**Kick-off: hospital delivery drone**

Two hospitals and their outlying clinics want to send blood samples and medicines to each other by air. Roads are slow and no site has a runway. We need an electric fixed-wing delivery drone that takes off and lands vertically, with a camera for the operator. We will build 20 a year.

**Mission**
- Parcel: 1.3 kg, up to 180 × 115 × 60 mm. Trim must not depend on whether it is aboard.
- Cruise at 20 m/s, stall at 15 m/s.
- 33 minutes in the air on one charge, and 30 km of range.
- Parcel and batteries are changed by one person without tools.

**Size and mass**
- Take-off mass below 16 kg; no dimension above 3 m.
- It travels in a trailer with a clear floor of 1.9 × 1.9 m. It may be taken apart with hand tools.

**Must work with**
- The hospitals' charged battery packs: lithium, six cells, 22.2 V, 10 Ah, 250 A, 168 × 65 × 58 mm plus a pull loop, 1.32 kg, with long-grip QS10 plugs.

**Camera**
- Pan 120° to each side, tilt from 20° above to 80° below the horizon, and stay level through 35° of bank.

**Loads and environment**
- 3 g in gusts and in landings on a flat pad.
- −10 to 40 °C, light rain.
- Red light to port, green to starboard.

**Cost**
- Direct cost aim: €9,000 per aircraft. Tooling in the first year: at most €5,000.

Processes and suppliers are open. Please come back with a layout, the reasons for it, and a plain list of what still needs testing.

---

Positions are in mm: x to port and y aft from the wing's leading edge on the centre plane, z up.

**1. Hover on four rotors, travel on a wing**

A moulded laminate airframe would take off at 12 kg with its parcel. Nylon shells add 1.5 kg, the harness about 0.8 kg and ballast 0.16 kg, which makes about 14.5 kg. The sums below take 14 kg, or 137 N; the rest adds 3% to the forces and 5% to the hover power.

- Hover draws about 32 A × 44.4 V = 1,420 W. The two packs hold 444 Wh, of which I plan to use 330.
- A pure multirotor, 3 kg lighter without wing and cruise drives, needs 1,420 × (11/14)^1.5 = 990 W. That gives 20 minutes, not 33.
- Tilting the lift rotors saves motors, but their 8.8 inch pitch needs 20/0.224 = 89 turns a second just to keep up with 20 m/s. That is the motors' no-load speed.

So four fixed rotors lift, two separate propellers pull, and nothing tilts.

**2. Keep the parcel on the balance point**

The centre of mass is at y 96 and the cargo box is centred at y 98, so the parcel hardly changes trim. The packs sit behind the nose and balance the tail, with a steel plate of 155 g under their tray.

The box slides out aft on two plywood rails. Loading from below would need more than its 85 mm height under the belly, where the feet are 60 high; the taller ones of section 7 may give that, but the cradle would still cross the belly under the box. A pusher propeller on the pod would block the door, so the cruise drives go on the wing at x ±909. There their discs clear the lift discs by more than 30 mm.

**3. Wing and trailer**

The wing is 0.73 m². Stall at 15 m/s needs a lift coefficient of 137/(138 × 0.726) = 1.37, or 1.42 at 14.5 kg. At the permitted 16 kg it would be 1.57, so I keep the mass near 14 kg.

The outer panels come off at x ±500. The rest is 1.65 m wide across the fins and 1.66 m long with the lift blades turned across.

Carbon tubes carry the bending:
- Main joiner, 30/27: at 3 g half the lift is 206 N, acting 510 outboard of the pod wall. 105 N m / 911 mm³ = 115 MPa.
- Panel spar, 26.9/25, which telescopes 128 into the joiner: 44 N m / 485 mm³ = 90 MPa at the break.

**4. One boom for rotors and tail**

Each 30/28 carbon boom carries two lift drives and a fin. Full thrust of 80 N acts 455 from the front hanger's dowel hole: 36 N m / 524 mm³ net = 69 MPa.

Two fins leaning 39° above the horizontal give pitch and yaw with two surfaces and two servos. An elevator with a rudder on each boom needs three of both.

**5. Nylon shells, because there is no money for moulds**

Laminate would save 1.5 kg, but needs moulds for the pod and for handed wings and fins. At 20 a year and €5,000 of tooling, sintered PA12 wins. It asks for:
- skins of 0.8 with 1 mm ribs, and holes that drain powder;
- wing panels split at x 860 to fit the printer;
- freedom to grow. A centre wing is fast at its root and slides on its tubes. From 20 to −10 °C it shrinks 405 × 0.00011 × 30 = 1.3 mm, and the main joiner stops 2 short of its end;
- disc springs under the boom and lift clamp screws, since nylon creeps.

**6. Drives, axis by axis**

| Axis | Needs | Has |
|---|---|---|
| Lift rotor, 27 inch | 35 N each in hover: 2.6 × 35/80 = 1.1 N m | 1.5 N m rated, 2.6 peak at 80 N |
| Cruise propeller, 19 inch | at an assumed lift-to-drag ratio of 9, 15 N × 20 m/s / 0.65 = 460 W for both | 0.8 N m × 628 rad/s = 500 W each |
| Aileron | 245 Pa × 0.37 × 0.06² × 0.3 = 0.1 N m | 0.4 N m rated, 1.2 stalled |
| Gimbal roll | tilt motor and the arm's side leg, 44 g, 35 off axis: 0.015 N m | 0.04 N m rated |

The ruddervators are narrower than the ailerons and use the same servo. The gimbal's pan and tilt each have a motor of the same type as roll. All rotors are driven directly. The lift motors' two 6901 bearings see 80 N of thrust, little beside a radial rating near 2.9 kN each.

Four lift rotors give 4 × 80 × cos 10° = 315 N, 2.3 times the weight. They lean 10° inboard, which costs 1.5 per cent of lift. In return each has 6 N of side force on a lever of about 0.5 m. That is 3 N m of yaw beside 1.1 N m of drag torque, and the rotor hands are chosen so that the two add.

Four M3 screws clamp each lift drive, with 360 N in each spring pair. A steel dowel stops it turning on the boom.

**7. Feet and parked propellers**

The cruise discs reach 57 below the feet. Legs that clear them would have to be at least 117 high, with more drag. The cradle is 60 high now. An encoder parks the blades level and a magnetic detent holds them without power. If that fails, a blade hits the pad and can throw pieces at people, so the cradle must grow beyond 117. That need is missed: the margin for a tilted landing, the wider stance and the charge that the drag costs have to be worked out. The model below still lacks this cradle, and it must be in before release.

**8. Camera under the port boom**

Below the pod the gimbal would hang about 98 down, past the present feet and only 19 above ones of 117. Under the boom the level camera stays 29 above the present ones. Four silicone balls give a mount frequency near 17 Hz, well under the rotors' 40 Hz and more. A wire rope catches the gimbal if a ball tears.

**9. Power and leads**

Two packs in series keep the peak at 181 A; in parallel it would double. Current runs through an arming plug and a 175 A fuse to a board with a fuse for every branch. The fuse and the 180 A plugs bear the short peak.

- The main leads lie side by side and low, away from the compass. A second compass sits in the starboard tip.
- Front motor leads wind round the booms and are tied.
- A floating plug mates by itself at each wing break, and each tail servo unplugs at its fin root.
- The camera's lead leaves a free loop for the gimbal's travel.
- The gimbal's supply and signal leads pass it high beside the boom. Level with its plate they would cross the picture at 55° up to starboard.

**Making**
- Sintered PA12: pod, covers, wings, fins, control surfaces, clamps, gimbal arms.
- Laser-cut birch plywood: frames, bulkhead, tray, deck, rails, tip ribs and plates.
- Laser-cut foam: gaskets, cushions, dividers. Milled foam: cargo box and lid.
- Aluminium: motor plates laser-cut and milled; washers and bezel turned; horns and straps laser-cut.
- Stainless steel: hinge rods and pushrods from wire; ballast laser-cut from 6 mm plate.
- FR4: the power board.
- Bought: carbon tubes, motors, propellers, servos, controllers, radios, camera.

**Assembly**
1. Glue frames and rails into the pod; fit sockets from inside; slide in the deck; add bulkhead, tray, ballast and cradle.
2. Push the joiners through, slide on the centre wings and screw them through the hatch opening.
3. Build each boom with fin and drives, and screw it under the wing.
4. Build each outer panel, slide it on and fit its latch strap.
5. Fit the gimbal, tie the leads, test directions, then fit propellers.
6. Strap in the packs, fit nose, cargo, door and hatch.

For service, the hatch opens with four screws. Hinge rods draw out at the tips once the tip plate or rib is off.

**Check against the brief**
- Parcel: met. The room is 200 × 130 × 67 with both dividers out, for 1.3 kg.
- Trim: met by estimate with the parcel centred; with the dividers set to suit it, sliding moves the centre of mass by up to about 3. That part is missed: closer flutes or packing must hold the parcel centred, and the model has neither yet.
- Tool-free change: met, with finger latches, straps and plugs.
- Cruise at 20 m/s: to be tested.
- Stall at 15 m/s: to be tested. A coefficient of 1.42 is near what this wing's section can give, and a whole wing gives about a tenth less. A miss is likely, so the wing needs more area or flaps, or the aircraft less mass.
- 33 minutes and 30 km: to be tested. 600 W average × 0.55 h = 330 Wh; 31 minutes of cruise is 37 km.
- Mass below 16 kg: not shown. The estimate of 14.5 kg leaves only 9%, and the taller cradle isn't in it. The pieces' masses have to be added up, and the aircraft weighed.
- Below 3 m: met, 2.63 m over the lights.
- Trailer: the main part fits, at 1.65 × 1.66 m. Stowing the two outer panels with it is to be tested.
- Hospital packs: met. Two of 168 × 65 × 58 stand between soft 10 mm cushions in a pod 187.6 wide inside, plug into QS10 sockets and give 181 A of their 250.
- Camera pan and tilt: met, ±150°, 55° up and 115° down.
- Camera level through 35° of bank: met, with roll ±40°. Looking abeam, the bank adds to the tilt: 35 + 20 = 55° up over the low wing and 35 + 80 = 115° down over the high one. Stops at 25° and 90° would miss these by 30° and 25°. The housing turns within 34 of the point where the axes cross, and the arms begin at 39. At 55° up the gimbal's hanger cuts into the top of the picture, and to starboard so do the tail servo's lead, about 13° above the middle, and the gimbal's supply lead, about 17° above it; how much they hide has to be tried with the camera. The pod hides part of the view forward to starboard.
- 3 g: open. The tubes see up to 119 MPa at 14.5 kg, but no strength is specified for them yet; the supplier's value must cover this and the notch at the booms' dowel holes. Shells and cradle to be tested.
- Temperature and rain: to be tested. Gaskets close the covers, but cooling slots stay open: they need hoods, or the power board a coating. Packs give less charge at −10 °C, so the flight time there has to be worked out.
- Lights: met, red on the port tip and green on the starboard.
- Cost and tooling: not costed. No moulds, shared lift caps and bought tubes serve it. The parts list must be priced against €9,000, and any tooling against €5,000.

**Trade-offs and open risks**
- The centre of mass is only 18 ahead of the neutral point. With the parcel slid aft 15 are left, 5% of the mean chord, which is the usual least. Without ballast they would be 15 and 12, or 4%. The plate lies 271 ahead of where the centre of mass would then be, so it takes 14 × 3/271 = 0.155 kg. The balance has to be measured before the first flight. As 5% is 14 and the neutral point is an estimate, trials must confirm that point, starting with more ballast.
- Not accepted, but open: a landing with an unparked cruise propeller can break it and throw pieces at people, until the taller cradle is fitted. No release without it.
- With one outer panel off, the aircraft can tip off its feet. Rig it on trestles under the booms.

design.py (build123d, millimetres) builds the pieces and their assembly, and ends with product, the parts list, where each made piece names the folder of its shop programs. Its other words: bodies: what moves as one, the first standing still; joins: how the copies of a body hold; joints: a tree, each at 0 in the pose drawn; stops: copies that meet at the end of a range; loops: pins that close a linkage; cables: drawn only; order: each copy with the way it comes from, and how far; show: about six seconds of the product at work; limbs: a latch, tab or flap that bends as part of its piece; yearly: how many are made in a year; spec: the ratings, loads, sizes and flows of such a product; drives: what moves each axis; tools: tool points with their payload; balances: it walks, flies, swims or balances. Part 1 of 5:

FILE: design.py
"""Twin-boom VTOL delivery drone: four lift rotors, two cruise propellers, two leaning fins and a camera gimbal.

It takes off at about 14.5 kg, stalls at 15 m/s and cruises at 20. Its centre of mass lies 96 behind the leading edge, 18 ahead of the neutral point.
The airframe's origin is the wing's leading edge on the centre plane: x to port, y aft, z up.
"""
import math
from functools import cache

from build123d import *


HOVER = 206.6
PLY = 3  # birch aircraft plywood
SKIN = 0.8
GLUE = 0.3  # bond line on a diameter
SLIDE = 0.3  # play of a shell on its carbon tube: nylon grows with heat, so each shell is fast at one station and slides on the rest
TRAILING_EDGE = 1.4
NOSE_EXTRA, NOSE_SHARE = 0.15, 0.15  # the skin thickens round the leading edge

# Wing
SPAN = 2600
ROOT_CHORD, TIP_CHORD = 310, 220
WING_DEPTH, WING_CAMBER, INCIDENCE = 0.145, 0.035, 4.5  # section
BREAK_X, SPLICE_X, TIP_X = 500, 860, 1285  # the outer panel comes off at the break; its glued splice fits it into the printer
TIP_RISE = 3
MAIN_SPAR, REAR_SPAR = (80, 4), (190, -6)  # y and z
MAIN_JOINER, REAR_JOINER = (30, 27), (16, 14)  # outside and bore
MAIN_JOINER_X, REAR_JOINER_X = BREAK_X - 2, BREAK_X + 20  # one stops short for the frost; the other's ends set the panels' incidence
PIN_SLOT = 2  # those ends lie in slots along the chord, so that the spar alone places a panel
MAIN_TUBE, MAIN_TUBE_X = (26.9, 25), (370, 1210)  # the panel's spar slides in the main joiner
BOND_GROOVE, BOND_HOLE = (28.2, 10), 2.5  # diameter and length; the hole that it is filled by
RIB, END_RIB, WEB, COLLAR, COLLAR_WALL, LEAD_RIM = 1, 1.5, 1.2, 8, 2, 1.2
CENTRE_RIBS, INNER_RIBS, TIP_RIBS = (170, 245, 320, 395), (575, 650, 725), (975, 1078, 1140, 1202)
NOSE_WAY, MAIN_WAY, AFT_WAY = 40, 135, 248  # y of the cable ways through the ribs
ROOT_SCREWS, ROOT_TILT = ((40, 4), (172, -2)), 20  # y and z; they point at the hatch opening, for a straight driver
ROOT_GRIP, ROOT_SINK = 6.5, 1.1  # head and insert from the root's face
LATCH_Y, LATCH_Z, LATCH_PITCH, LATCH = 165, 14, 30, (44, 14, 1.5)
WING_PLUG_AT, WING_PLUG = (126, 1), (32, 13, 11)  # y and z; width, height, depth
PLUG_FLANGE, PLUG_SEAT, PLUG_SCREWS, PLUG_FLOAT = (52, 2), 7, 42, 1  # the plug floats on two bushes and finds its socket
PLUG_BUSH, PLUG_BUSH_RIM = (4, PLUG_FLANGE[1] + 0.2), (8, 0.8)  # diameter and length
TIP_CAP_OUTLINE = ((-28, 22), (-28, -12), (-10, -26), (100, -43), (162, -43), (158, 35))
TIP_PLATE_OUTLINE = ((-26, 20), (-26, -11), (-9, -24), (210, -52), (216, 34))
TIP_CAP = SPAN / 2 - TIP_X - PLY
TIP_SCREWS, LIGHT_AT, LIGHT_D = ((35, 3), (100, 2)), (138, -1), 28
PITOT_AT, PITOT_D, PITOT_L = (5.5, -8, 5), 6, 150  # its aft end, in the starboard tip cap: outside all wakes and ahead of the wing's field
AIRSPEED, AIRSPEED_AT, AIRSPEED_BARBS, HOSE_D = (22, 18, 8), (66, -20), 4, 3  # the sensor lies in that cap; y and z

# Ailerons and ruddervators
SURFACE_SPAN, SURFACE_END, SURFACE_GAP = 370, 21, 1  # length; from the tip; play all round
AILERON_X = TIP_X - SURFACE_END - SURFACE_SPAN
AILERON_HINGE, AILERON_NOSE, AILERON_THROW = (185, -7.3), (10.5, 5), 20  # y and z; nose radius at each end
HINGE_ROD_D, HINGE_ROD_L, KNUCKLE = 2, 399, 8
HINGE_BORE, HINGE_END_PLAY = 2.4, 2.5  # the nylon shrinks along the rod in frost
HINGE_BUSH, BUSH_SEAT, PIN_BORE = (3, 2.03, 5), 3.2, 2.03  # bushes at both ends of surface and cove, and the linkage's eyes: close fits against flutter
HINGE_HOOK, HINGE_BEND = 11, 3  # the rod's bent end lies under the tip's plate, and is the grip to draw it
HORN_X, HORN_L, HORN_T, HORN_ROOT, HORN_EYE = 1042, 42, 2, (8, 24), 4
SERVO_Y = 50  # output axis behind the leading edge, in wing and fin
SERVO_L, SERVO_W, SERVO_T, SERVO_AXIS, SERVO_ARM_X = 32, 36, 15, 9, 4  # a 15 mm wing servo
SERVO_LUGS = ((-36, 3), (-36, -21), (4, -21))
CLEVIS_L, CLEVIS_W, CLEVIS_SEAT, PUSHROD_D = 18, 6, 10, 2  # M2 linkage

# Fins, measured along the fin from the boom's axis
FIN_Y, FIN_LEAN, FIN_ROOT, FIN_TIP = 1040, 39, 49, 454
FIN_CHORDS, FIN_DEPTH = (170, 142), 0.12
FIN_SPAR_Y, FIN_SPAR, FIN_SPAR_X = 30, (10, 8), (17, 345)
FIN_RIBS, FIN_TIP_SCREWS = (135, 190, 247, 335, 395), ((30, 0), (85, 0))
RUDDER_X = FIN_TIP - SURFACE_END - SURFACE_SPAN
RUDDER_HINGE, RUDDER_NOSE, RUDDER_THROW = (110, 0), (7, 4), 25
TAIL_HORN_X, TAIL_SERVO_Z = 114, -4
SOCKET_D, SOCKET_Y, FIN_BOLTS, FIN_PEG_Y = 38, (-2, 145), (10, 95), 100
FIN_LEAD_Y = SERVO_Y + SERVO_AXIS
TAIL_SOCKET, TAIL_SOCKET_AT = (10, 7), (34, FIN_LEAD_Y, -11.5)  # the servo's lead unplugs under the fin's root

# Booms, measured from their axis
BOOM_X, BOOM_Z, BOOM_D, BOOM_BORE, BOOM_Y = 466, -43, 30, 28, (-432, 1150)
HANGER_Y, HANGER_W, HANGER_L, HANGER_PITCH, HANGER_TOP, HANGER_EAR = (50, 225), 54, 30, 42, 18, 8
CLAMP_R, CLAMP_GAP = 18, 0.6  # each clamp half stops short of the axis, and so grips
DOWEL = (4, 35)  # steel, through both walls of the boom into both clamp halves
ESC, ESC_X, ESC_FLOOR, ESC_SCREWS = (16, 64, 34), 25, -18, 54  # the lift controllers
ESC_Y = (sum(HANGER_Y) / 2 - ESC_SCREWS / 2, sum(HANGER_Y) / 2 + ESC_SCREWS / 2)  # outboard and inboard: each has a free end for its plugs
ESC_SOCKET, ESC_SOCKET_Z, ESC_PLUG_ROOM = (15.5, 6, 8), (12, 24), 33  # an XT60; heights of power and signal; from the case to the rising leads
FRONT_TIES, REAR_TIES, TAIL_TIES = range(-300, -30, 40), (290, 345, 510, 730), (870, 1000)
LEAD_LOOP_Y, TAIL_LEAD_TURN = 800, 110  # the tail servo's lead hangs in a loop, and goes on along the boom's outer side
WRAP_Y, WRAP_ANGLE = (-20, -320), (90, -370)  # the front motor's leads wind round the boom

# Lift drives
LIFT_Y, LIFT_CANT, LIFT_POSE = (-405, 630), 10, (-25, 0, 0, 0)
LIFT_CLAMP, LIFT_SCREWS, LIFT_EAR, LIFT_SEAT = 50, (40, 30), 8.5, 26
MOTOR_PLATE, MOTOR_HEAD_D, MOTOR_HEAD_DEPTH = 5, 8, 2.4  # counterbores for ISO 7380 M4 heads
LIFT_MOTOR = dict(d=88, can=45, h=48, stator=80, stack=12, shaft=12, bearing=(24, 6), circle=36, hub=32)  # 6901 bearings
LIFT_PROP_D, LIFT_HUB, PROP_CIRCLE, PROP_PILOT, LIFT_WASHER = 686, (36, 8), 23, 10, (32, 3)
LIFT_WASHER_CHAMFER = 0.5
LIFT_BLADE = ((14, 18, 6, 5), (34, 28, 5.5, 16), (70, 48, 4.5, 22), (120, 60, 4, 16.5), (190, 52, 3, 10.5),
              (260, 39, 2.2, 8), (315, 24, 1.6, 6.5), (LIFT_PROP_D / 2, 8, 1, 6))  # radius, chord, depth, angle

# Cruise drives
CRUISE_X, CRUISE_Z, CRUISE_Y = 909, -1, -27  # y: the shoe's front face
CRUISE_MOTOR = dict(d=68, can=50, h=56, stator=60, stack=15, shaft=8, bearing=(16, 5), circle=30, hub=24)  # 688 bearings
CRUISE_DISC, SHOE_DISC, CRUISE_SCREWS, LEAD_NOTCH = 66, 5.5, (46, 28), (14, 22)
LEAD_HOLES = [(0, y) for y in (-LEAD_NOTCH[1] - 2, LEAD_NOTCH[1] + 2)]  # the plate fits either way up
HARD_RIB_W, HARD_RIB_Y, HARD_RIB_Z, SHOE_BOLTS = 12, (14, 64), (-16, 24), (26, 56)
SHOE_W, SHOE_JAW, SHOE_PLAY = 26, 3.5, 0.1
CRUISE_PROP_D, CRUISE_HUB, CRUISE_WASHER, CRUISE_POSE = 483, (38, 14), (24, 4), (135, 57)
CRUISE_WASHER_BORE, CRUISE_WASHER_CHAMFER = 8.2, 1.5
DRIVE_PIN, DRIVE_PIN_CIRCLE = (3, 5), 17  # two pins in line with the blades clock the propeller on its bell
CRUISE_BLADE = ((12, 18, 10, 20), (34, 24, 8, 38), (68, 41, 5.5, 31), (100, 47, 4.5, 22), (145, 39, 3.3, 15.5),
                (193, 27, 2.3, 12), (228, 16, 1.5, 10), (CRUISE_PROP_D / 2, 7, 1, 9.5))
CRUISE_ESC, CRUISE_ESC_AT, CRUISE_ESC_SCREWS = (56, 30, 11), (780, 122, 16.5), 66
CRUISE_LEAD_X = 836  # where the motor's leads leave the wing

# Pod
POD_W, POD_Z, POD_Y, POD_R, WALL = 190, (-126, 40), (-190, 316), 6, 1.2
POD_H, POD_MID, POD_X = POD_Z[1] - POD_Z[0], sum(POD_Z) / 2, POD_W / 2
NOSE_L, NOSE_TIP, TAIL_L, TAIL_END = 80, (16, 12), 119, (170, 148)
SPIGOT, SPIGOT_WALL, SPIGOT_PLAY, SPIGOT_LEAD, DOOR_WALL = 6, 1.6, 0.4, (3, 0.8), 0.9  # nose and door enter the pod by it
COVER_BAND, COVER_GASKET = (3, 1.4), 3  # their rim's length, and how far it stands proud; the gasket's width
COVER_AXIS, COVER_HINGES, COVER_KNUCKLE, COVER_LUG, COVER_PIN = (-1, 46), 110, 7, 9, (3, 20)  # out from the mouth, and z; both swing up
NOSE_SWING, DOOR_SWING = 228, 169  # past centre, until they lie on the roof and on the hatch
TONGUE_W, TONGUE_T, TONGUE_GAP, TONGUE_L, TONGUE_LIFT = 22, 2, 1.8, 28, 5  # their latch under the belly: a finger pulls it down
BARB_W, BARB_H, BARB_AT, BARB_L = 10, 3.3, 22, 9
DOUBLER, DOUBLER_SIZE, DOUBLER_AT = 4, (184, 44), (114, 2)  # the wall at the wing roots
FRAME_Y, FRAME_R = (5, 215), 14
DECK_Z, DECK_W, DECK_Y, WINDOW_TOP = -29, 167, (-30, 300), 19
HOLD_W, HOLD_Z = 152, -117  # the cargo hold
RAIL_X, RAIL_Y, RAIL_RAMP, RAIL_LAP, SILL_DROP = 40, (-70, 309), 30, 4, 0.5  # the box slides on two rails, clear of the frames' sills
BOX, BOX_Y, BOX_WALL, BOX_FLOOR, BOX_RADII = (150, 420, 78), 98, 10, 8, (16, 14)
CARGO_L, HAND_HOLD = 200, (60, 36)  # the load's room lies about the centre of mass; the box's ends are hand holds
FLUTE_D, FLUTE_DEPTH, FLUTE_Y, DIVIDER = 20, 4, (-70, -40, 40, 70), (135, 66.5, 10)  # two dividers shorten it to suit the parcel
BOX_LID, LID_PLUG, LID_PLAY = 7, 3, 0.3
PACK, PACK_Z, BULKHEAD_Y, STRAP_X, STRAP = (168, 65, 58), -109, -133, 55, (20, 1.5)  # the packs stand 8 out of the pod's mouth
PULL_LOOP = (26, 18, 12)
TRAY_L, TRAY_TAB, CUSHION = 50, 40, 10
BALLAST, BALLAST_Y = (150, 22, 6), -172  # on the floor under the tray, ahead of the cooling slots: it brings the centre of mass 3 forward
HATCH_BASE, HATCH_TOP, HATCH_Z, HATCH_WALL = (156, (-20, 292)), (144, (70, 284)), 60, 1  # width and y
OPENING, COAMING, GASKET_W, GASKET_GAP = (108, (8, 272)), 2, 5, 2
HATCH_SEAT = POD_Z[1] + COAMING
HATCH_SCREWS = [(side * x, y) for x, y in ((71, 18), (67, 262)) for side in (-1, 1)]  # unlike pairs: the compass goes on one way only
PUCK_Y, PUCK, PUCK_SCREWS, GROUND_PLATE = 90, (72, 50), 30, (72, 176, 1.5)
CRADLE_H, CRADLE_L = 60, 20
CRADLE_EAR, CRADLE_SCREWS, CRADLE_SCREW_AT = (18, 30, 7), (-81, 81), 16  # width, reach and depth of each ear
CRADLE_OUTLINE = ((0, 60), (90, 60), (105, 0), (76, 0), (0, 25))  # one half, from the feet up
CRADLE_WINDOWS = (((61, 57), (84, 57), (98, 3), (76.5, 3), (61, 8)), ((0, 57), (55, 57), (55, 10), (0, 28)))
ARMING_AT, SWITCH_AT, SERVICE_AT, AERIAL_AT = (-55, -54), (20, -52), (290, -42), (294, -67)  # y and z, starboard wall
QS10, QS10_FLANGE, QS10_SCREWS = (30, 15, 18), (50, 20, 5), 40  # a QS10 panel socket: housing, tapped flange and screw pitch
QS10_GRIP = 0.04
ARMING_PLUG_L, PACK_PLUG_L = 17, 42  # the packs' plugs have a grip that reaches to the pod's mouth
PAD, ARMING_PAD, AERIAL_PAD, AERIAL_PAD_AT = PLY - WALL, (58, 28), (42, 65), (283, -62)  # the wall is doubled under them
PACK_SOCKET_X, PACK_SOCKET_Z = 29, 24  # on the bulkhead, over the packs
SMA_D, SMA_HOLE, SMA_PITCH, SMA_STUD = 6.35, 6.8, 25.4 / 36, 11  # an SMA bulkhead thread, 1/4-36
SMA_NUT, PANEL_BACK = 2, 6  # jacks, switch and socket go in from inside, so that a driver reaches their nuts
RANGER_AT, FLOW_AT, STUB_AT = (0, -85), (-55, 172), (82, 238)  # x and y, under the belly

# Avionics
BOARD, BOARD_R, BOARD_Y, STANDOFF = (112, 142, 1.6), 3, 107, 10
BOARD_SCREWS = [(x, y) for x in (-50, 50) for y in (42, 100, 172)]
OUTLET_X, OUTLET_Y, OUTLET_POLES = 45, dict(rear=114, cruise=132, front=150), 7.2  # XT60 sockets on each side
AUX_X, AUX_Y, AUX_POLES = 38, dict(servos=45, payload=56), 5  # XT30 sockets for the regulators
INLET_X, INLET_Y, INLET_HOLE, SENSE_AT = 7, 48, 5, (10, 173)
POWER_SOCKET = (10.2, 5.2, 3)  # XT30, on the regulators
SOCKET = (7, 4.4, 3)  # latching signal sockets, which stand on the units' cases
CONTROLLER, CONTROLLER_Y, CONTROLLER_PAD = (44, 64, 18), 262, 4
PORT_X, PORT_Y = 16, dict(rear=236, front=241, wing=246, tail=256, radio=262, range=268, flow=274, service=288)
REGULATOR, REGULATOR_AT, PAYLOAD_REGULATOR_AT = (30, 44, 15), (28, -5), (62, -5)
REGULATOR_IN, REGULATOR_OUT = (0, 16), ((0, 4), (0, -8))
RADIO, RADIO_AT = (30, 56, 15), (-58, 262)
RECEIVER, RECEIVER_AT, RECEIVER_OUT = (22, 30, 12), (56, 244), (-4, 8)
FUSE, FUSE_Y, FUSE_SCREWS = (24, 60, 20), -25, 44

# Gimbal, measured from the point where its three axes cross
GIMBAL_Y, GIMBAL_DROP, GIMBAL_HANGER = 440, 88, 16
DAMPER, DAMPER_PLATE, PLATE_TAIL = 12, 2, 62
DAMPER_D, DAMPER_NECK, DAMPER_BUTTON, DAMPERS = 14, 6.5, 9.5, (44, 64)  # hollow balls: the gimbal rings at 17 Hz, the rotors shake at 45 and 90
PAN_RANGE, ROLL_RANGE, TILT_RANGE = (-150, 150), (-40, 40), (-55, 115)  # abeam, 35 of bank adds to the tilt
PAN_STOP_Y, ROLL_STOP, TILT_STOPS, TILT_STOP_R = -26, 41, (-57, 117), 21  # end stops just past each range
TILT_POST, TILT_RIB = 5, 8
TETHER_HOLES = ((8, 28), (-8, 28))  # a wire rope round the boom catches the gimbal if a damper tears
GIMBAL_MOTOR_D, GIMBAL_MOTOR_H, GIMBAL_CIRCLE, GIMBAL_PILOT, GIMBAL_BORE = 35, 15, 19, 10, 5  # the face of a 2804 motor
ARM_T, ARM_W, ARM_SEAT = 4, 18, 2
PAN_TOP = GIMBAL_DROP - GIMBAL_HANGER - DAMPER - DAMPER_PLATE
PAN_SEAT, ROLL_SEAT = PAN_TOP - GIMBAL_MOTOR_H, 44
LEAD_EYE = (3.8, 7, 4)  # the camera's lead is set in it with silicone: bore, outside and length
LEAD_EYE_AT = (ARM_W / 2, 28, PAN_SEAT - ARM_T - 2)  # under the pan arm, aft of where the tilt motor swings up
CAMERA_D, CAMERA_Y, CAMERA_WALL, LENS_D, BEZEL = 52, (-18, 22), 2, 38, 4
BEZEL_BORE, BEZEL_SPIGOT, BEZEL_CHAMFER = LENS_D + 0.5, (CAMERA_D - 2 * CAMERA_WALL - GLUE, 3), 1
TRANSMITTER, GIMBAL_BOARD, TRANSMITTER_Y = (26, 26, 9), (26, 26, 7), 48  # above and below the plate's tail

# Fasteners
M2_HOLE, M3_HOLE, M4_HOLE = 2.4, 3.4, 4.5  # ISO 273 medium
M3_INSERT, M4_INSERT = (4, 6), (5.6, 8)  # hole and length; the hole goes 2 deeper, and the knurl melts into its wall
M3_WASHER, M4_WASHER = (3.2, 7, 0.5), (4.3, 9, 0.8)  # ISO 7089: bore, outside and thickness
M3_SPRINGS, M4_SPRINGS = (3.2, 8, 1.1), (4.2, 10, 1.3)  # two disc springs in series, 0.3 under their free height: bore, outside, height as fitted
PILOT_22, PILOT_29 = 1.7, 2.3  # for tapping screws of 2.2 and 2.9

CUT = Mode.SUBTRACT
ON_BASE = (Align.CENTER, Align.CENTER, Align.MIN)
PORT, AFT, UP = Vector(1, 0, 0), Vector(0, 1, 0), Vector(0, 0, 1)
ROOT_WAY = PORT.rotate(Axis.Y, ROOT_TILT)


# ---------------------------------------------------------------- features

def about(middle, size):
    return middle - size / 2, middle + size / 2


def corners(width, length):
    return [(x, y) for x in about(0, width) for y in about(0, length)]


def circle_of(diameter, count, start=0):
    turns = [math.radians(start + 360 * k / count) for k in range(count)]
    return [(diameter / 2 * math.cos(t), diameter / 2 * math.sin(t)) for t in turns]


def facing(point, way):
    """A place at the point, with its z along the way."""
    return Plane(point, z_dir=way).location


def across(y):
    """The plane across the aircraft at y; it faces forward."""
    return Plane.XZ.offset(-y)


def block(xs, ys, zs, mode=Mode.ADD):
    """A box between limits."""
    with Locations(tuple(sum(pair) / 2 for pair in (xs, ys, zs))):
        Box(*(abs(b - a) for a, b in (xs, ys, zs)), mode=mode)


def rounds(points, way, diameter, length, mode=Mode.ADD):
    """Bosses or holes that start at the points and run along the way."""
    with Locations(*[facing(point, way) for point in points]):
        Cylinder(diameter / 2, length, align=ON_BASE, mode=mode)


def insert_holes(points, way, insert):
    rounds(points, way, insert[0], insert[1] + 2, CUT)


def lead_ins(points, way, diameter):
    """Chamfers at the mouths of bores."""
    with Locations(*[facing(point, way) for point in points]):
        Cone(diameter / 2 + 0.5, diameter / 2 - 0.1, 0.6, align=ON_BASE, mode=CUT)


def outline(points, plane=Plane.XY, radius=0):
    """A polygon with rounded corners."""
    face = Face(Wire.make_polygon([Vector(*point) for point in points]))
    return plane * (face.fillet_2d(radius, face.vertices()) if radius else face)


def rounded(plane, width, height, radius, at=(0, 0)):
    return outline([(at[0] + u * width / 2, at[1] + v * height / 2) for u, v in ((-1, -1), (1, -1), (1, 1), (-1, 1))], plane, radius)


def starboard(part):
    with BuildPart() as other_hand:
        mirror(part, about=Plane.YZ)
    return other_hand.part


# ---------------------------------------------------------------- aerofoils

def wing_at(x):
    """Chord, depth, camber, incidence and the leading edge's height at a station."""
    share = max(0, (x - BREAK_X) / (TIP_X - BREAK_X))
    return ROOT_CHORD + (TIP_CHORD - ROOT_CHORD) * share, WING_DEPTH, WING_CAMBER, INCIDENCE, TIP_RISE * share


def fin_at(x):
    return FIN_CHORDS[0] + (FIN_CHORDS[1] - FIN_CHORDS[0]) * (x - FIN_ROOT) / (FIN_TIP - FIN_ROOT), FIN_DEPTH, 0, 0, 0


def skin_z(foil, y, side):
    """Height of the upper (1) or lower (-1) skin, or of the camber line (0), of a NACA four-digit section."""
    chord, depth, camber, incidence, rise = foil
    u = y / chord
    half = 5 * depth * chord * (0.2969 * u ** 0.5 - 0.126 * u - 0.3516 * u ** 2 + 0.2843 * u ** 3 - 0.1036 * u ** 4)
    arch = camber * chord * (1 - ((u - 0.4) / (0.4 if u < 0.4 else 0.6)) ** 2)
    return rise - y * math.tan(math.radians(incidence)) + arch + side * (half + u * TRAILING_EDGE / 2)


def aerofoil(foil, plane, wall=0):
    """The section on a plane; with a wall, the room inside it."""
    def point(t):
        y = foil[0] * (1 - math.cos(math.pi * t)) / 2
        return Vector(y, skin_z(foil, y, math.copysign(1, t)))

    def inside(t):
        along = (point(t + 0.001) - point(t - 0.001)).normalized()
        return point(t) + Vector(along.Y, -along.X) * (wall + NOSE_EXTRA * math.exp(-(t / NOSE_SHARE) ** 2))

    skins = []
    for side in (1, -1):
        points = [inside(side * 0.87 * k / 10) if wall else point(side * k / 10) for k in range(11)]
        ways = [Vector(0, (points[1] - points[0]).Y), (points[-1] - points[-2]) * (0.75 if wall else 0.3)]
        skins.append(Edge.make_spline(points, ways, parameters=list(range(11)), scale=False))
    return plane * Face(Wire([skins[0], Edge.make_line(skins[0] @ 1, skins[1] @ 1), skins[1]]))


def sections(foil_at, stations, wall=0):
    return [aerofoil(foil_at(x), Plane.YZ.offset(x), wall) for x in stations]


def rib_ways(foil, ways):
    """Lightening and cable holes of a rib: y, z, length, height and slope of each."""
    return [(y, skin_z(foil, y, 0), length, 0.55 * (skin_z(foil, y, 1) - skin_z(foil, y, -1)),
             math.degrees(math.atan2(skin_z(foil, y + 5, 0) - skin_z(foil, y - 5, 0), 10))) for y, length in ways]


def rib_webs(foil_at, stations, ways):
    """The ribs' webs, to be taken out of a shell's room."""
    webs = []
    for x in stations:
        with BuildSketch(Plane.YZ.offset(x)) as web:
            with Locations((ROOT_CHORD / 2, 0)):
                Rectangle(ROOT_CHORD + 10, 80)
            for y, z, length, height, slope in rib_ways(foil_at(x), ways):
                with Locations((y, z)):
                    SlotOverall(length, height, rotation=slope, mode=CUT)
        webs += web.sketch.faces()
    return webs


WING_WAYS = ((NOSE_WAY, 40), (MAIN_WAY, 64), (AFT_WAY, 44))
PANEL_WAYS = ((NOSE_WAY, 40), (MAIN_WAY, 64), (228, 44))
TIP_WAYS = ((NOSE_WAY, 40), (MAIN_WAY, 56))
FIN_WAYS = ((FIN_LEAD_Y + 6, 46),)


def teardrop(plane, radius, tail, tail_radius):
    """A circle at the plane's origin, run out by tangents to a smaller one."""
    tail = Vector(*tail)
    way, spread = tail.normalized(), math.degrees(math.acos((radius - tail_radius) / tail.length))
    left, right = way.rotate(Axis.Z, spread), way.rotate(Axis.Z, -spread)
    return plane * Face(Wire([
        Edge.make_three_point_arc(left * radius, way * -radius, right * radius),
        Edge.make_line(right * radius, tail + right * tail_radius),
        Edge.make_three_point_arc(tail + right * tail_radius, tail + way * tail_radius, tail + left * tail_radius),
        Edge.make_line(tail + left * tail_radius, left * radius)]))


def cove(start, hinge, noses, wall=0):
    """The two end sections of the cut-out in which a control surface swings."""
    ends = []
    for x, nose in zip((start - SURFACE_GAP - wall, start + SURFACE_SPAN + SURFACE_GAP + wall), noses):
        radius, lip = nose + SURFACE_GAP + wall, -0.45 * nose - wall
        high = math.sqrt(radius ** 2 - lip ** 2)
        behind = Wire.make_polygon([(lip, -high), (lip, -45), (140, -45), (140, 45), (lip, 45), (lip, high)], close=False)
        hollow = Edge.make_three_point_arc((lip, high), (-radius, 0), (lip, -high))
        ends.append(Plane((x, *hinge), AFT, PORT) * Face(Wire([hollow, *behind.edges()])))
    return ends


def hinge_bearings(start, hinge, noses):
    """The middle knuckle, which a rib backs, the bore for the hinge rod from the tip inward, and the bushes' seats."""
    middle, tip = start + SURFACE_SPAN / 2, start + SURFACE_SPAN + SURFACE_END
    block(about(middle, KNUCKLE), (hinge[0] - sum(noses) / 2 - SURFACE_GAP - 0.5, hinge[0]), about(hinge[1], 5))
    rounds([(middle - KNUCKLE / 2, *hinge)], PORT, 7, KNUCKLE)
    rounds([(tip, *hinge)], -PORT, HINGE_BORE, HINGE_ROD_L + HINGE_END_PLAY, CUT)
    for x, way in ((start - SURFACE_GAP, -PORT), (start + SURFACE_SPAN + SURFACE_GAP, PORT)):
        rounds([(x, *hinge)], way, BUSH_SEAT, HINGE_BUSH[2], CUT)
    hook_pocket(tip, hinge)


def hook_pocket(tip, hinge, wall=0):
    """The pocket for the hinge rod's bent end; with a wall, what stands round it."""
    for depth, reach in ((HINGE_BORE, HINGE_HOOK + 2), (HINGE_BORE + HINGE_BEND, HINGE_BEND + 1)):
        block((tip - depth - wall, tip), (hinge[0] - reach - wall, hinge[0]), about(hinge[1], HINGE_BORE + 0.2 + 2 * wall), CUT)


def servo_pocket(at, turn, wall=0):
    """The pocket of a servo whose case lies ahead of (1) or behind (-1) its axis; with a wall, what stands round it."""
    ys = (turn * (SERVO_AXIS + 0.5 + wall), turn * (SERVO_AXIS - SERVO_W - 0.5 - wall))
    lugs = [(x, turn * y, 1) for x, y in SERVO_LUGS]
    with Locations(at):
        block((-SERVO_L - 9 - wall, 9 + wall), ys, (-20, 1 + wall), CUT)
        block((-SERVO_L - 0.5 - wall, 0.5 + wall), ys, (-20, SERVO_T / 2 + 0.5 + wall), CUT)
        block((0, 9 + wall), about(0, 13 + 2 * wall), (-20, SERVO_T / 2 + 0.5 + wall), CUT)
        rounds(lugs, UP, *((6, 10.5) if wall else (PILOT_22, 9)), CUT)
        if not wall:
            rounds([(-SERVO_L, -turn * SERVO_AXIS, 1.5)], -PORT, 10, 12, CUT)  # passes the lead's plug


AILERON_SERVO = (HORN_X - SERVO_ARM_X, SERVO_Y, AILERON_HINGE[1])
TAIL_SERVO = (TAIL_HORN_X - SERVO_ARM_X, SERVO_Y, TAIL_SERVO_Z)
AILERON_LINK = math.dist(AILERON_SERVO[1:], AILERON_HINGE)
TAIL_LINK = math.dist(TAIL_SERVO[1:], RUDDER_HINGE)
PAD_Z = BOOM_Z + HANGER_TOP
HANGER_SCREWS = [(BOOM_X + x, y, PAD_Z) for y in HANGER_Y for x in about(0, HANGER_PITCH)]
AFT_LEAD_AT = (425, AFT_WAY + 5)
ESC_LEADS = dict(front=(BOOM_X + ESC_X, ESC_Y[0], 1), rear=(BOOM_X - ESC_X, ESC_Y[1], -1))  # each controller's x and y, and the way that its sockets face
LEAD_SLOTS = [*[(x, y + way * (ESC[1] / 2 + ESC_PLUG_ROOM - 2), 12, 22) for x, y, way in ESC_LEADS.values()], (*AFT_LEAD_AT, 18, 12)]  # each passes a plug
CRUISE_LEAD_SLOT = (CRUISE_LEAD_X, CRUISE_ESC_AT[1], 16, 18)


def lead_slot(x, y, width, length, rim=0):
    """A slot in the wing's underside; with a rim, the collar that keeps the leads off the skin's edge."""
    top = skin_z(wing_at(x), y, -1) + (3 if rim else 5)
    extrude(rounded(Plane.XY.offset(top), width + 2 * rim, length + 2 * rim, 0.4 * min(width, length) + rim, (x, y)), 10, dir=-UP, mode=CUT)


# ---------------------------------------------------------------- wing

def latch_seat(x, wall=0):
    """The recess for the latch strap and the insert under it; with a wall, what stands round them."""
    block(about(BREAK_X, LATCH[0] + 1 + 2 * wall), about(LATCH_Y, LATCH[1] + 1 + 2 * wall), (LATCH_Z - wall, 30), CUT)
    rounds([(x, LATCH_Y, LATCH_Z)], -UP, *((9, 9.5) if wall else (M3_INSERT[0], M3_INSERT[1] + 2)), CUT)


def plug_pocket(way, depth, width, height, radius=2):
    """A pocket for the wing connector, from the break into the centre wing or the panel."""
    extrude(rounded(Plane.YZ.offset(BREAK_X), width, height, radius, WING_PLUG_AT), depth, dir=way, mode=CUT)


def spar_bond(x, solid=False):
    """Where a panel is fast to its spar: adhesive is injected into a groove from above until it shows below. Solid: what stands round them."""
    diameter, length = (MAIN_TUBE[0] + 2 * COLLAR_WALL, 2 * COLLAR) if solid else BOND_GROOVE
    rounds([(x - length / 2, *MAIN_SPAR)], PORT, diameter, length, CUT)
    rounds([(x, MAIN_SPAR[0], -30)], UP, BOND_HOLE + (3 if solid else 0), 60, CUT)


PLUG_SCREW_Y = about(WING_PLUG_AT[0], PLUG_SCREWS)


@cache
def make_centre_wing_port():
    """It slides on over both joiners, and only its root screws hold it along them."""
    root, end = POD_X, BREAK_X
    width, height, depth = WING_PLUG
    spars = ((MAIN_SPAR, MAIN_JOINER[0]), (REAR_SPAR, REAR_JOINER[0]))
    with BuildPart() as room:
        loft(sections(wing_at, (root + END_RIB, end - END_RIB), SKIN), ruled=True)
        extrude(rib_webs(wing_at, CENTRE_RIBS, WING_WAYS), RIB, dir=PORT, mode=CUT)
        extrude(rib_webs(wing_at, [BOOM_X - 1], WING_WAYS), 2, dir=PORT, mode=CUT)  # carries the boom into the spars
        for at, d in spars:
            block((root, end), about(at[0], WEB), (-30, 30), CUT)  # shear webs join the collars and both skins
            rounds([(root + END_RIB, *at)], PORT, d + 2, end - root - 2 * END_RIB)
            rounds([(root, *at)], PORT, d + 2 * COLLAR_WALL, 3 * COLLAR, CUT)
            rounds([(x, *at) for x in CENTRE_RIBS], PORT, d + 2 * COLLAR_WALL, 1.5 * COLLAR, CUT)
            rounds([(end, *at)], -PORT, d + 2 * COLLAR_WALL, end - BOOM_X + COLLAR, CUT)
        rounds([Vector(root, *at) - ROOT_WAY for at in ROOT_SCREWS], ROOT_WAY, 12, 14, CUT)
        rounds(HANGER_SCREWS, UP, 12, 12, CUT)
        plug_pocket(-PORT, depth + END_RIB, width + 3, height + 3, 3)
        for y in HANGER_Y:
            block(about(BOOM_X, HANGER_PITCH), about(y, 3), (PAD_Z, 30), CUT)
        latch_seat(BREAK_X - LATCH_PITCH / 2, RIB)
        for slot in LEAD_SLOTS:
            lead_slot(*slot, LEAD_RIM)
    with BuildPart() as wing:
        loft(sections(wing_at, (root, end)), ruled=True)
        for y in HANGER_Y:  # flat seats for the boom saddles
            extrude(rounded(Plane.XY.offset(PAD_Z), HANGER_W, HANGER_L, 6, (BOOM_X, y)), 9, dir=UP)
        add(room.part, mode=CUT)
        for at, d in spars:
            rounds([(root, *at)], PORT, d + SLIDE, end - root, CUT)
            lead_ins([(root, *at)], PORT, d + SLIDE)
        with BuildSketch(Plane.YZ.offset(root)):
            for y, z, wide, high, slope in rib_ways(wing_at(root), WING_WAYS[1:]):
                with Locations((y, z)):
                    SlotOverall(wide - 4, high, rotation=slope)
        extrude(amount=END_RIB, mode=CUT)
        plug_pocket(-PORT, depth, width + GLUE, height + GLUE)
        plug_pocket(-PORT, depth + END_RIB, width - 2, height - 2)
        rounds([Vector(root, *at) - ROOT_WAY * 2 for at in ROOT_SCREWS], ROOT_WAY, M4_INSERT[0], ROOT_SINK + M4_INSERT[1] + 4, CUT)
        insert_holes(HANGER_SCREWS, UP, M4_INSERT)
        latch_seat(BREAK_X - LATCH_PITCH / 2)
        for slot in LEAD_SLOTS:
            lead_slot(*slot)
    return wing.part


def make_centre_wing_starboard():
    return starboard(make_centre_wing_port())


SPLICE_PEG = (225, -12)  # clocks the tip panel on the inner panel


@cache
def make_inner_panel_port():
    x, y, z = CRUISE_ESC_AT
    screws = [(at, y, z) for at in about(x, CRUISE_ESC_SCREWS)]
    pin, play = REAR_JOINER[0] + SLIDE, 2 * PLUG_FLOAT + 0.4
    pin_l, plug_h = REAR_JOINER_X - BREAK_X + 2, WING_PLUG[1] + play
    with BuildPart() as room:
        loft(sections(wing_at, (BREAK_X + END_RIB, SPLICE_X - END_RIB), SKIN), ruled=True)
        extrude(rib_webs(wing_at, INNER_RIBS, PANEL_WAYS), RIB, dir=PORT, mode=CUT)
        rounds([(BREAK_X, *MAIN_SPAR)], PORT, MAIN_TUBE[0] + 3.2, 3 * COLLAR, CUT)
        rounds([(rib, *MAIN_SPAR) for rib in INNER_RIBS], PORT, MAIN_TUBE[0] + 2.6, COLLAR, CUT)
        with BuildSketch(Plane.YZ.offset(BREAK_X)), Locations(REAR_SPAR):
            SlotCenterToCenter(PIN_SLOT, pin + 3.2)
            Rectangle(WEB, 60)
        extrude(amount=pin_l, mode=CUT)
        spar_bond(SPLICE_X - COLLAR, solid=True)
        plug_pocket(PORT, PLUG_SEAT + END_RIB, PLUG_FLANGE[0] + play + 2.4, plug_h + 2.4, 3)
        rounds([(BREAK_X, at, WING_PLUG_AT[1]) for at in PLUG_SCREW_Y], PORT, 6, PLUG_SEAT + 9.5, CUT)
        rounds([(SPLICE_X, *SPLICE_PEG)], -PORT, 10, COLLAR, CUT)
        latch_seat(BREAK_X + LATCH_PITCH / 2, RIB)
        block(about(x, CRUISE_ESC_SCREWS + 13), about(y, CRUISE_ESC[1] + 6), (z - 1.5, 30), CUT)
        rounds(screws, -UP, 7, 10.5, CUT)
        lead_slot(*CRUISE_LEAD_SLOT, LEAD_RIM)
    with BuildPart() as panel:
        loft(sections(wing_at, (BREAK_X, SPLICE_X)), ruled=True)
        add(room.part, mode=CUT)
        rounds([(BREAK_X, *MAIN_SPAR)], PORT, MAIN_TUBE[0] + SLIDE, SPLICE_X - BREAK_X, CUT)
        lead_ins([(BREAK_X, *MAIN_SPAR)], PORT, MAIN_TUBE[0] + SLIDE)
        spar_bond(SPLICE_X - COLLAR)
        with BuildSketch(Plane.YZ.offset(BREAK_X)), Locations(REAR_SPAR):
            SlotCenterToCenter(PIN_SLOT, pin)
        extrude(amount=pin_l, mode=CUT)
        lead_ins([(BREAK_X, *REAR_SPAR)], PORT, pin + 1)
        rounds([(SPLICE_X, *SPLICE_PEG)], -PORT, 6.4, COLLAR, CUT)
        splice_ways(SPLICE_X - END_RIB)
        plug_pocket(PORT, PLUG_SEAT, PLUG_FLANGE[0] + play, plug_h)
        plug_pocket(PORT, WING_PLUG[2], WING_PLUG[0] + play, plug_h)
        rounds([(BREAK_X + PLUG_SEAT, at, WING_PLUG_AT[1]) for at in PLUG_SCREW_Y], PORT, PILOT_22, 8, CUT)
        latch_seat(BREAK_X + LATCH_PITCH / 2)
        block(about(x, CRUISE_ESC_SCREWS + 11), about(y, CRUISE_ESC[1] + 4), (z, 30), CUT)  # the controller's bay: its fins stand in the airflow
        block(about(x, CRUISE_ESC[0] + 1), about(y, CRUISE_ESC[1] + 1), (z - 2, z), CUT)
        rounds(screws, -UP, PILOT_29, 9, CUT)
        lead_slot(*CRUISE_LEAD_SLOT)  # motor leads; it also drains the controller's bay
    return panel.part


def splice_ways(x):
    """Cable holes in the two ribs that meet at the splice."""
    for y, z, length, height, slope in rib_ways(wing_at(SPLICE_X), TIP_WAYS):
        extrude(rounded(Plane.YZ.offset(x), length, height, 0.45 * height, (y, z)), END_RIB, dir=PORT, mode=CUT)


def make_inner_panel_starboard():
    return starboard(make_inner_panel_port())


@cache
def make_tip_panel_port():
    hard_rib = (about(CRUISE_X, HARD_RIB_W), HARD_RIB_Y, HARD_RIB_Z)
    with BuildPart() as room:
        loft(sections(wing_at, (SPLICE_X + END_RIB, TIP_X - END_RIB), SKIN), ruled=True)
        loft(cove(AILERON_X, AILERON_HINGE, AILERON_NOSE, RIB), ruled=True, mode=CUT)
        extrude(rib_webs(wing_at, (CRUISE_X - 2, *TIP_RIBS), TIP_WAYS), RIB, dir=PORT, mode=CUT)
        rounds([(x, *MAIN_SPAR) for x in (*TIP_RIBS[:2], TIP_RIBS[-1])], PORT, MAIN_TUBE[0] + 2.6, COLLAR, CUT)
        rounds([(SPLICE_X, *MAIN_SPAR)], PORT, MAIN_TUBE[0] + 2.6, CRUISE_X - SPLICE_X + COLLAR, CUT)
        spar_bond(SPLICE_X + COLLAR, solid=True)
        block(hard_rib[0], (HARD_RIB_Y[0], MAIN_SPAR[0]), (-30, 30), CUT)  # leads the thrust into the spar
        servo_pocket(AILERON_SERVO, 1, RIB)
        rounds([(AILERON_X, *AILERON_HINGE)], -PORT, 7, 13, CUT)
        rounds([(TIP_X, *AILERON_HINGE)], -PORT, 7, SURFACE_END, CUT)
        hook_pocket(TIP_X, AILERON_HINGE, RIB)
        rounds([(TIP_X, *at) for at in TIP_SCREWS], -PORT, 7, 11, CUT)
    with BuildPart() as panel:
        loft(sections(wing_at, (SPLICE_X, TIP_X)), ruled=True)
        block(*hard_rib)
        add(room.part, mode=CUT)
        loft(cove(AILERON_X, AILERON_HINGE, AILERON_NOSE), ruled=True, mode=CUT)
        hinge_bearings(AILERON_X, AILERON_HINGE, AILERON_NOSE)
        servo_pocket(AILERON_SERVO, 1)
        rounds([(SPLICE_X, *MAIN_SPAR)], PORT, MAIN_TUBE[0] + SLIDE, MAIN_TUBE_X[1] - SPLICE_X + 1, CUT)
        lead_ins([(SPLICE_X, *MAIN_SPAR)], PORT, MAIN_TUBE[0] + SLIDE)
        spar_bond(SPLICE_X + COLLAR)
        rounds([(SPLICE_X, *SPLICE_PEG)], -PORT, 6, 6)
        splice_ways(SPLICE_X)
        rounds([(CRUISE_X, y, HARD_RIB_Z[0]) for y in SHOE_BOLTS], UP, M4_HOLE, 50, CUT)
        extrude(rounded(Plane.YZ.offset(hard_rib[0][0]), 19, 26, 6, (sum(SHOE_BOLTS) / 2, 3)), HARD_RIB_W, dir=PORT, mode=CUT)
        rounds([(TIP_X, *at) for at in TIP_SCREWS], -PORT, PILOT_29, 9, CUT)
        rounds([(TIP_X, *LIGHT_AT)], -PORT, 12, END_RIB, CUT)
    return panel.part


def make_tip_panel_starboard():
    return starboard(make_tip_panel_port())


@cache
def make_latch_strap():
    with BuildPart() as strap:
        with BuildSketch():
            RectangleRounded(*LATCH[:2], 4)
            with GridLocations(LATCH_PITCH, 0, 2, 1):
                Circle(M3_HOLE / 2, mode=CUT)
        extrude(amount=LATCH[2])
    return strap.part


@cache
def make_tip_plate():
    with BuildPart() as plate:
        extrude(outline(TIP_PLATE_OUTLINE, radius=2), PLY, dir=UP)
        rounds(TIP_SCREWS, UP, M3_HOLE, PLY, CUT)
        rounds([LIGHT_AT], UP, 12, PLY, CUT)
    return plate.part


@cache
def make_tip_cap_port():
    screws = [(0, *at) for at in TIP_SCREWS]
    with BuildPart() as cap:
        extrude(outline(TIP_CAP_OUTLINE, Plane.YZ, 5), TIP_CAP, dir=PORT)
        chamfer(cap.faces().sort_by(Axis.X)[-1].edges(), 2.5)
        offset(amount=-WALL, openings=cap.faces().sort_by(Axis.X)[0])
        rounds(screws, PORT, 9, TIP_CAP)
        rounds(screws, PORT, M3_HOLE, TIP_CAP, CUT)
        rounds([(3, *at) for at in TIP_SCREWS], PORT, 6.4, TIP_CAP, CUT)
        rounds([(0, *LIGHT_AT)], PORT, 10 + GLUE, TIP_CAP, CUT)
    return cap.part


def make_tip_cap_starboard():
    front = TIP_CAP_OUTLINE[0][0]
    with BuildPart() as cap:
        add(make_tip_cap_port())
        block((0, TIP_CAP - 0.5), (front + 2.5, PITOT_AT[1]), about(PITOT_AT[2], PITOT_D + 3))  # carries the pitot tube
        block((0, TIP_CAP - 2.5), (front + 0.5, PITOT_AT[1]), about(PITOT_AT[2], PITOT_D + 3))
        rounds([PITOT_AT], -AFT, PITOT_D + GLUE, PITOT_AT[1] - front, CUT)
        lead_ins([(PITOT_AT[0], front, PITOT_AT[2])], AFT, PITOT_D + GLUE)
    return starboard(cap.part)


# ---------------------------------------------------------------- control surfaces

def control_surface(foil_at, start, hinge, noses, horn_x):
    """A hollow surface about its hinge line, from its inner end outward."""
    def ends(wall):
        faces = []
        for x, nose in zip((2 * wall, SURFACE_SPAN - 2 * wall), noses):
            foil = foil_at(start + x)
            tail = Vector(foil[0] - hinge[0] - TRAILING_EDGE / 2, skin_z(foil, foil[0], 0) - hinge[1])
            tail *= 1 - 1.1 * wall / (nose - TRAILING_EDGE / 2)
            faces.append(teardrop(Plane.YZ.offset(x), nose - wall, (tail.X, tail.Y), TRAILING_EDGE / 2))
        return faces

    middle, horn = SURFACE_SPAN / 2, horn_x - start
    with BuildPart() as room:
        loft(ends(SKIN), ruled=True)
        block(about(middle, KNUCKLE + 2 * SURFACE_GAP + 4), (-15, 6.5), (-20, 20), CUT)
        block(about(horn, HORN_T + 4), (HORN_ROOT[0] - 2, HORN_ROOT[1] + 2), (-20, 20), CUT)
        for x, way in ((0, PORT), (SURFACE_SPAN, -PORT)):
            rounds([(x, 0, 0)], way, 6.8, HINGE_BUSH[2] + 1, CUT)
    with BuildPart() as surface:
        loft(ends(0), ruled=True)
        add(room.part, mode=CUT)
        block(about(middle, KNUCKLE + 2 * SURFACE_GAP), (-15, 5), (-20, 20), CUT)
        block(about(horn, HORN_T + GLUE), (HORN_ROOT[0] - 0.1, HORN_ROOT[1] + 0.1), (-20, 0), CUT)
        rounds([(0, 0, 0)], PORT, HINGE_BORE, SURFACE_SPAN, CUT)
        for x, way, nose in ((0, PORT, noses[0]), (SURFACE_SPAN, -PORT, noses[1])):  # bush seats and powder drains
            rounds([(x, 0, 0)], way, BUSH_SEAT, HINGE_BUSH[2], CUT)
            foil = foil_at(start + x)
            droop = (skin_z(foil, foil[0], 0) - hinge[1]) / (foil[0] - hinge[0])
            rounds([(x, nose + 2, droop * (nose + 2))], way, nose, 2 * SKIN + 0.1, CUT)
    return surface.part


@cache
def make_aileron_port():
    return control_surface(wing_at, AILERON_X, AILERON_HINGE, AILERON_NOSE, HORN_X)


def make_aileron_starboard():
    return starboard(make_aileron_port())


@cache
def make_ruddervator_port():
    return control_surface(fin_at, RUDDER_X, RUDDER_HINGE, RUDDER_NOSE, TAIL_HORN_X)


def make_ruddervator_starboard():
    return starboard(make_ruddervator_port())


@cache
def make_control_horn():
    front, back = HORN_ROOT
    with BuildPart() as horn:
        with BuildSketch():
            with BuildLine():
                Polyline((-HORN_EYE, -HORN_L), (front, -12), (front, 0), (back, 0), (back, -11), (13, -18), (HORN_EYE, -HORN_L))
                ThreePointArc((HORN_EYE, -HORN_L), (0, -HORN_L - HORN_EYE), (-HORN_EYE, -HORN_L))
            make_face()
            with Locations((0, -HORN_L)):
                Circle(PIN_BORE / 2, mode=CUT)
            with Locations(((front + back) / 2, -4.5)):
                Circle(2, mode=CUT)  # the glue keys into it
        extrude(amount=HORN_T)
    return horn.part


def wire_rod(diameter, length):
    with BuildPart() as rod:
        Cylinder(diameter / 2, length, align=ON_BASE)
    return rod.part


@cache
def make_hinge_rod():
    radius = HINGE_ROD_D / 2
    with BuildPart() as rod:
        with BuildLine(Plane.XZ) as path:
            FilletPolyline((HINGE_HOOK, radius), (0, radius), (0, HINGE_ROD_L), radius=HINGE_BEND)
        with BuildSketch(Plane((HINGE_HOOK, 0, radius), z_dir=-PORT)):
            Circle(radius)
        sweep(path=path.line)
    return rod.part


@cache
def make_aileron_pushrod():
    return wire_rod(PUSHROD_D, round(AILERON_LINK) - 2 * CLEVIS_SEAT)


@cache
def make_tail_pushrod():
    return wire_rod(PUSHROD_D, round(TAIL_LINK) - 2 * CLEVIS_SEAT)


# ---------------------------------------------------------------- fins

@cache
def make_fin_port():
    with BuildPart() as room:
        loft(sections(fin_at, (FIN_ROOT + END_RIB, FIN_TIP - END_RIB), SKIN), ruled=True)
        loft(cove(RUDDER_X, RUDDER_HINGE, RUDDER_NOSE, RIB), ruled=True, mode=CUT)
        extrude(rib_webs(fin_at, FIN_RIBS, FIN_WAYS), RIB, dir=PORT, mode=CUT)
        rounds([(x, FIN_SPAR_Y, 0) for x in (FIN_ROOT, *FIN_RIBS[:4])], PORT, FIN_SPAR[0] + 2.6, COLLAR, CUT)
        servo_pocket(TAIL_SERVO, -1, RIB)
        rounds([(RUDDER_X, *RUDDER_HINGE)], -PORT, 7, 13, CUT)
        rounds([(FIN_TIP, *RUDDER_HINGE)], -PORT, 6, SURFACE_END, CUT)
        hook_pocket(FIN_TIP, RUDDER_HINGE, RIB)
        rounds([(FIN_TIP, *at) for at in FIN_TIP_SCREWS], -PORT, 6, 9.5, CUT)
    with BuildPart() as fin:
        loft(sections(fin_at, (FIN_ROOT, FIN_TIP)), ruled=True)
        add(room.part, mode=CUT)
        loft(cove(RUDDER_X, RUDDER_HINGE, RUDDER_NOSE), ruled=True, mode=CUT)
        hinge_bearings(RUDDER_X, RUDDER_HINGE, RUDDER_NOSE)
        servo_pocket(TAIL_SERVO, -1)
        rounds([(FIN_ROOT, FIN_SPAR_Y, 0)], PORT, FIN_SPAR[0] + SLIDE, FIN_SPAR_X[1] - FIN_ROOT + 1, CUT)
        lead_ins([(FIN_ROOT, FIN_SPAR_Y, 0)], PORT, FIN_SPAR[0] + SLIDE)
        rounds([(FIN_ROOT, FIN_LEAD_Y, -2)], PORT, 10, END_RIB, CUT)
        rounds([(FIN_ROOT, FIN_PEG_Y, 0)], -PORT, 6, 5)
        rounds([(FIN_TIP, FIN_LEAD_Y, 0)], -PORT, 9, END_RIB, CUT)  # powder drain
        rounds([(FIN_TIP, *at) for at in FIN_TIP_SCREWS], -PORT, PILOT_22, 8, CUT)
    return fin.part


def make_fin_starboard():
    return starboard(make_fin_port())


@cache
def make_fin_tip_rib():
    """It shuts the hinge rod in, and comes off to change the ruddervator."""
    with BuildPart() as rib:
        extrude(aerofoil(fin_at(FIN_TIP), Plane.XY), PLY, dir=UP)
        rounds(FIN_TIP_SCREWS, UP, M2_HOLE + 0.2, PLY, CUT)
    return rib.part

@cache
def make_fin_socket_port():
    front, back = SOCKET_Y
    boom_end, bore = BOOM_Y[1] - FIN_Y, BOOM_D + GLUE
    with BuildPart() as room:
        loft(sections(fin_at, (0, FIN_ROOT - END_RIB), SKIN), ruled=True)
        rounds([(0, front, 0)], AFT, SOCKET_D + 0.2, back - front, CUT)
        rounds([TAIL_SOCKET_AT], UP, TAIL_SOCKET[0] + 4, 5, CUT)
        block((0, FIN_ROOT), (back - 1, back + 40), (-15, 15), CUT)
        block((0, FIN_ROOT), about(FIN_SPAR_Y, FIN_SPAR[0] + 4), (-15, 15), CUT)
        rounds([(FIN_ROOT, FIN_PEG_Y, 0)], -PORT, 10, COLLAR, CUT)
        rounds([(0, FIN_BOLTS[0], -SOCKET_D)], UP, 11, 2 * SOCKET_D, CUT)
    with BuildPart() as socket:
        with BuildSketch():
            with BuildLine():
                Polyline((0, back + SOCKET_D / 2), (0, front), (SOCKET_D / 2 - 1, front), (SOCKET_D / 2, front + 1), (SOCKET_D / 2, back))
                RadiusArc((SOCKET_D / 2, back), (0, back + SOCKET_D / 2), -SOCKET_D / 2)
            make_face()
        revolve(axis=Axis.Y)
        loft(sections(fin_at, (8, FIN_ROOT)), ruled=True)
        rounds([TAIL_SOCKET_AT], UP, TAIL_SOCKET[0] + 4, 4)
        add(room.part, mode=CUT)
        for y in FIN_BOLTS:
            rounds([(0, y, -SOCKET_D / 2 - 0.5)], UP, 9, SOCKET_D + 1)
        rounds([(0, front, 0)], AFT, bore, boom_end - front, CUT)
        lead_ins([(0, front, 0)], AFT, bore)
        rounds([(0, FIN_BOLTS[0] + 5, 0)], AFT, SOCKET_D - 3.2, FIN_BOLTS[1] - FIN_BOLTS[0] - 10, CUT)  # it bears on two lands
        rounds([(0, FIN_BOLTS[1] + 5, 0)], AFT, SOCKET_D - 2 * RIB, boom_end - FIN_BOLTS[1] - 5, CUT)
        rounds([(0, boom_end, 0)], AFT, BOOM_BORE, 2, CUT)
        rounds([(0, boom_end + 2, 0)], AFT, SOCKET_D - 2 * RIB, back - boom_end - 2, CUT)
        with Locations(facing((0, back, 0), AFT)):
            Sphere(SOCKET_D / 2 - RIB, mode=CUT)
        rounds([(FIN_ROOT, 13, 0)], -PORT, 6, END_RIB, CUT)  # powder drain
        rounds([(0, y, -SOCKET_D) for y in FIN_BOLTS], UP, M3_HOLE, 2 * SOCKET_D, CUT)
        rounds([(FIN_SPAR_X[0], FIN_SPAR_Y, 0)], PORT, FIN_SPAR[0] + GLUE, FIN_ROOT, CUT)
        rounds([(FIN_ROOT, FIN_LEAD_Y, 0)], -PORT, 12, END_RIB, CUT)
        rounds([TAIL_SOCKET_AT], UP, TAIL_SOCKET[0] + GLUE, 5, CUT)
        rounds([(FIN_ROOT, FIN_PEG_Y, 0)], -PORT, 6.4, COLLAR, CUT)
    return socket.part


def make_fin_socket_starboard():
    return starboard(make_fin_socket_port())


# ---------------------------------------------------------------- boom fittings

def boom_seat(ys):
    """Takes the boom out of a clamp half."""
    rounds([(0, ys[0], 0)], AFT, BOOM_D, ys[1] - ys[0], CUT)


def dowel_seat(y, way, boss=True):
    """The blind hole that shuts in one end of the boom's dowel."""
    if boss:
        rounds([Vector(0, y, 0) + way * (BOOM_D / 2 + 0.5)], way, DOWEL[0] + 4, (DOWEL[1] - BOOM_D) / 2 + 1.2)
    rounds([(0, y, 0)], way, DOWEL[0] + 0.2, DOWEL[1] / 2 + (0.2 if boss else 1), CUT)


def half_shell(y, length):
    """The lower half of a clamp's shell."""
    with BuildSketch(across(y + length / 2)) as shell:
        Circle(CLAMP_R)
        split(bisect_by=Plane.XZ.offset(CLAMP_GAP))
    return shell.sketch


@cache
def make_boom_saddle():
    with BuildPart() as saddle:
        extrude(rounded(Plane.XY.offset(CLAMP_GAP), HANGER_W, HANGER_L, 6), HANGER_TOP - CLAMP_GAP, dir=UP)
        boom_seat(about(0, HANGER_L))
        dowel_seat(0, UP, boss=False)  # the wing closes it
        rounds([(x, 0, 0) for x in about(0, HANGER_PITCH)], UP, M4_HOLE, HANGER_TOP, CUT)
        rounds([(x, y, 0) for x, y in corners(HANGER_PITCH, 17)], UP, 7, HANGER_TOP, CUT)  # lightening
    return saddle.part


ESC_ARMS = (*about(ESC_Y[0], ESC_SCREWS), ESC_Y[1] + ESC_SCREWS / 2)


@cache
def make_boom_keel():
    screws = [(x, y, -HANGER_EAR) for y in HANGER_Y for x in about(0, HANGER_PITCH)]
    with BuildPart() as keel:
        for y in HANGER_Y:
            extrude(half_shell(y, HANGER_L), HANGER_L, dir=-AFT)
            extrude(rounded(Plane.XY.offset(-HANGER_EAR), HANGER_W, 14, 6, (0, y)), HANGER_EAR - CLAMP_GAP, dir=UP)
        block(about(0, 16), HANGER_Y, (ESC_FLOOR - 3, ESC_FLOOR + 2))
        for y in ESC_ARMS:
            extrude(rounded(Plane.XY.offset(ESC_FLOOR), 2 * ESC_X + 12, 16, 5, (0, y)), 3, dir=-UP)
        boom_seat((0, HANGER_Y[1] + HANGER_L))
        dowel_seat(HANGER_Y[0], -UP)  # the front hanger alone is pinned, as the wing grows with heat
        rounds(screws, UP, M4_HOLE, HANGER_EAR, CUT)
        rounds(screws, -UP, M4_SPRINGS[1] + 0.6, HANGER_EAR, CUT)
        rounds([(x, y, ESC_FLOOR) for x in about(0, 2 * ESC_X) for y in ESC_ARMS], -UP, M3_HOLE, 3, CUT)
    return keel.part


@cache
def make_lift_saddle():
    screws = [(x, y, CLAMP_GAP) for x, y in corners(*LIFT_SCREWS)]
    with BuildPart() as saddle:
        extrude(rounded(Plane.XY.offset(CLAMP_GAP), LIFT_CLAMP, LIFT_CLAMP, 8), LIFT_SEAT - CLAMP_GAP, dir=UP)
        for x in about(0, LIFT_CLAMP + 4):  # waist between the screws
            extrude(rounded(Plane.XY, 18, 20, 5, (x, 0)), LIFT_SEAT - 3, dir=UP, mode=CUT)
        extrude(rounded(across(LIFT_CLAMP / 2), 28, 5, 2, (0, LIFT_SEAT - 5.5)), LIFT_CLAMP, dir=-AFT, mode=CUT)  # drains the motor's pilot
        boom_seat(about(0, LIFT_CLAMP))
        dowel_seat(0, UP)
        rounds([(0, 0, LIFT_SEAT)], UP, LIFT_MOTOR["bearing"][0] - 0.3, 2)  # pilot for the motor plate
        rounds([(0, 0, LIFT_SEAT - 6)], UP, LIFT_MOTOR["bearing"][0] - 5, 8, CUT)
        rounds(screws, UP, M3_HOLE, LIFT_SEAT, CUT)
    return saddle.part


def clamp_half(height, hole):
    """A half shell with four screw columns."""
    columns = [(x, y, -CLAMP_GAP) for x, y in corners(*LIFT_SCREWS)]
    with BuildPart() as half:
        extrude(half_shell(0, LIFT_CLAMP - 4), LIFT_CLAMP - 4, dir=-AFT)
        for y in about(0, LIFT_SCREWS[1]):
            extrude(rounded(Plane.XY.offset(-height), LIFT_CLAMP, 10, 4.5, (0, y)), height - CLAMP_GAP, dir=UP)
        boom_seat(about(0, LIFT_CLAMP))
        rounds(columns, -UP, hole, height, CUT)
        rounds([(x, y, -height) for x, y, _ in columns], -UP, M3_SPRINGS[1] + 0.6, CLAMP_R, CUT)
    return half.part


@cache
def make_lift_cap():
    with BuildPart() as cap:
        add(clamp_half(LIFT_EAR, M3_HOLE))
        dowel_seat(0, -UP)
    return cap.part
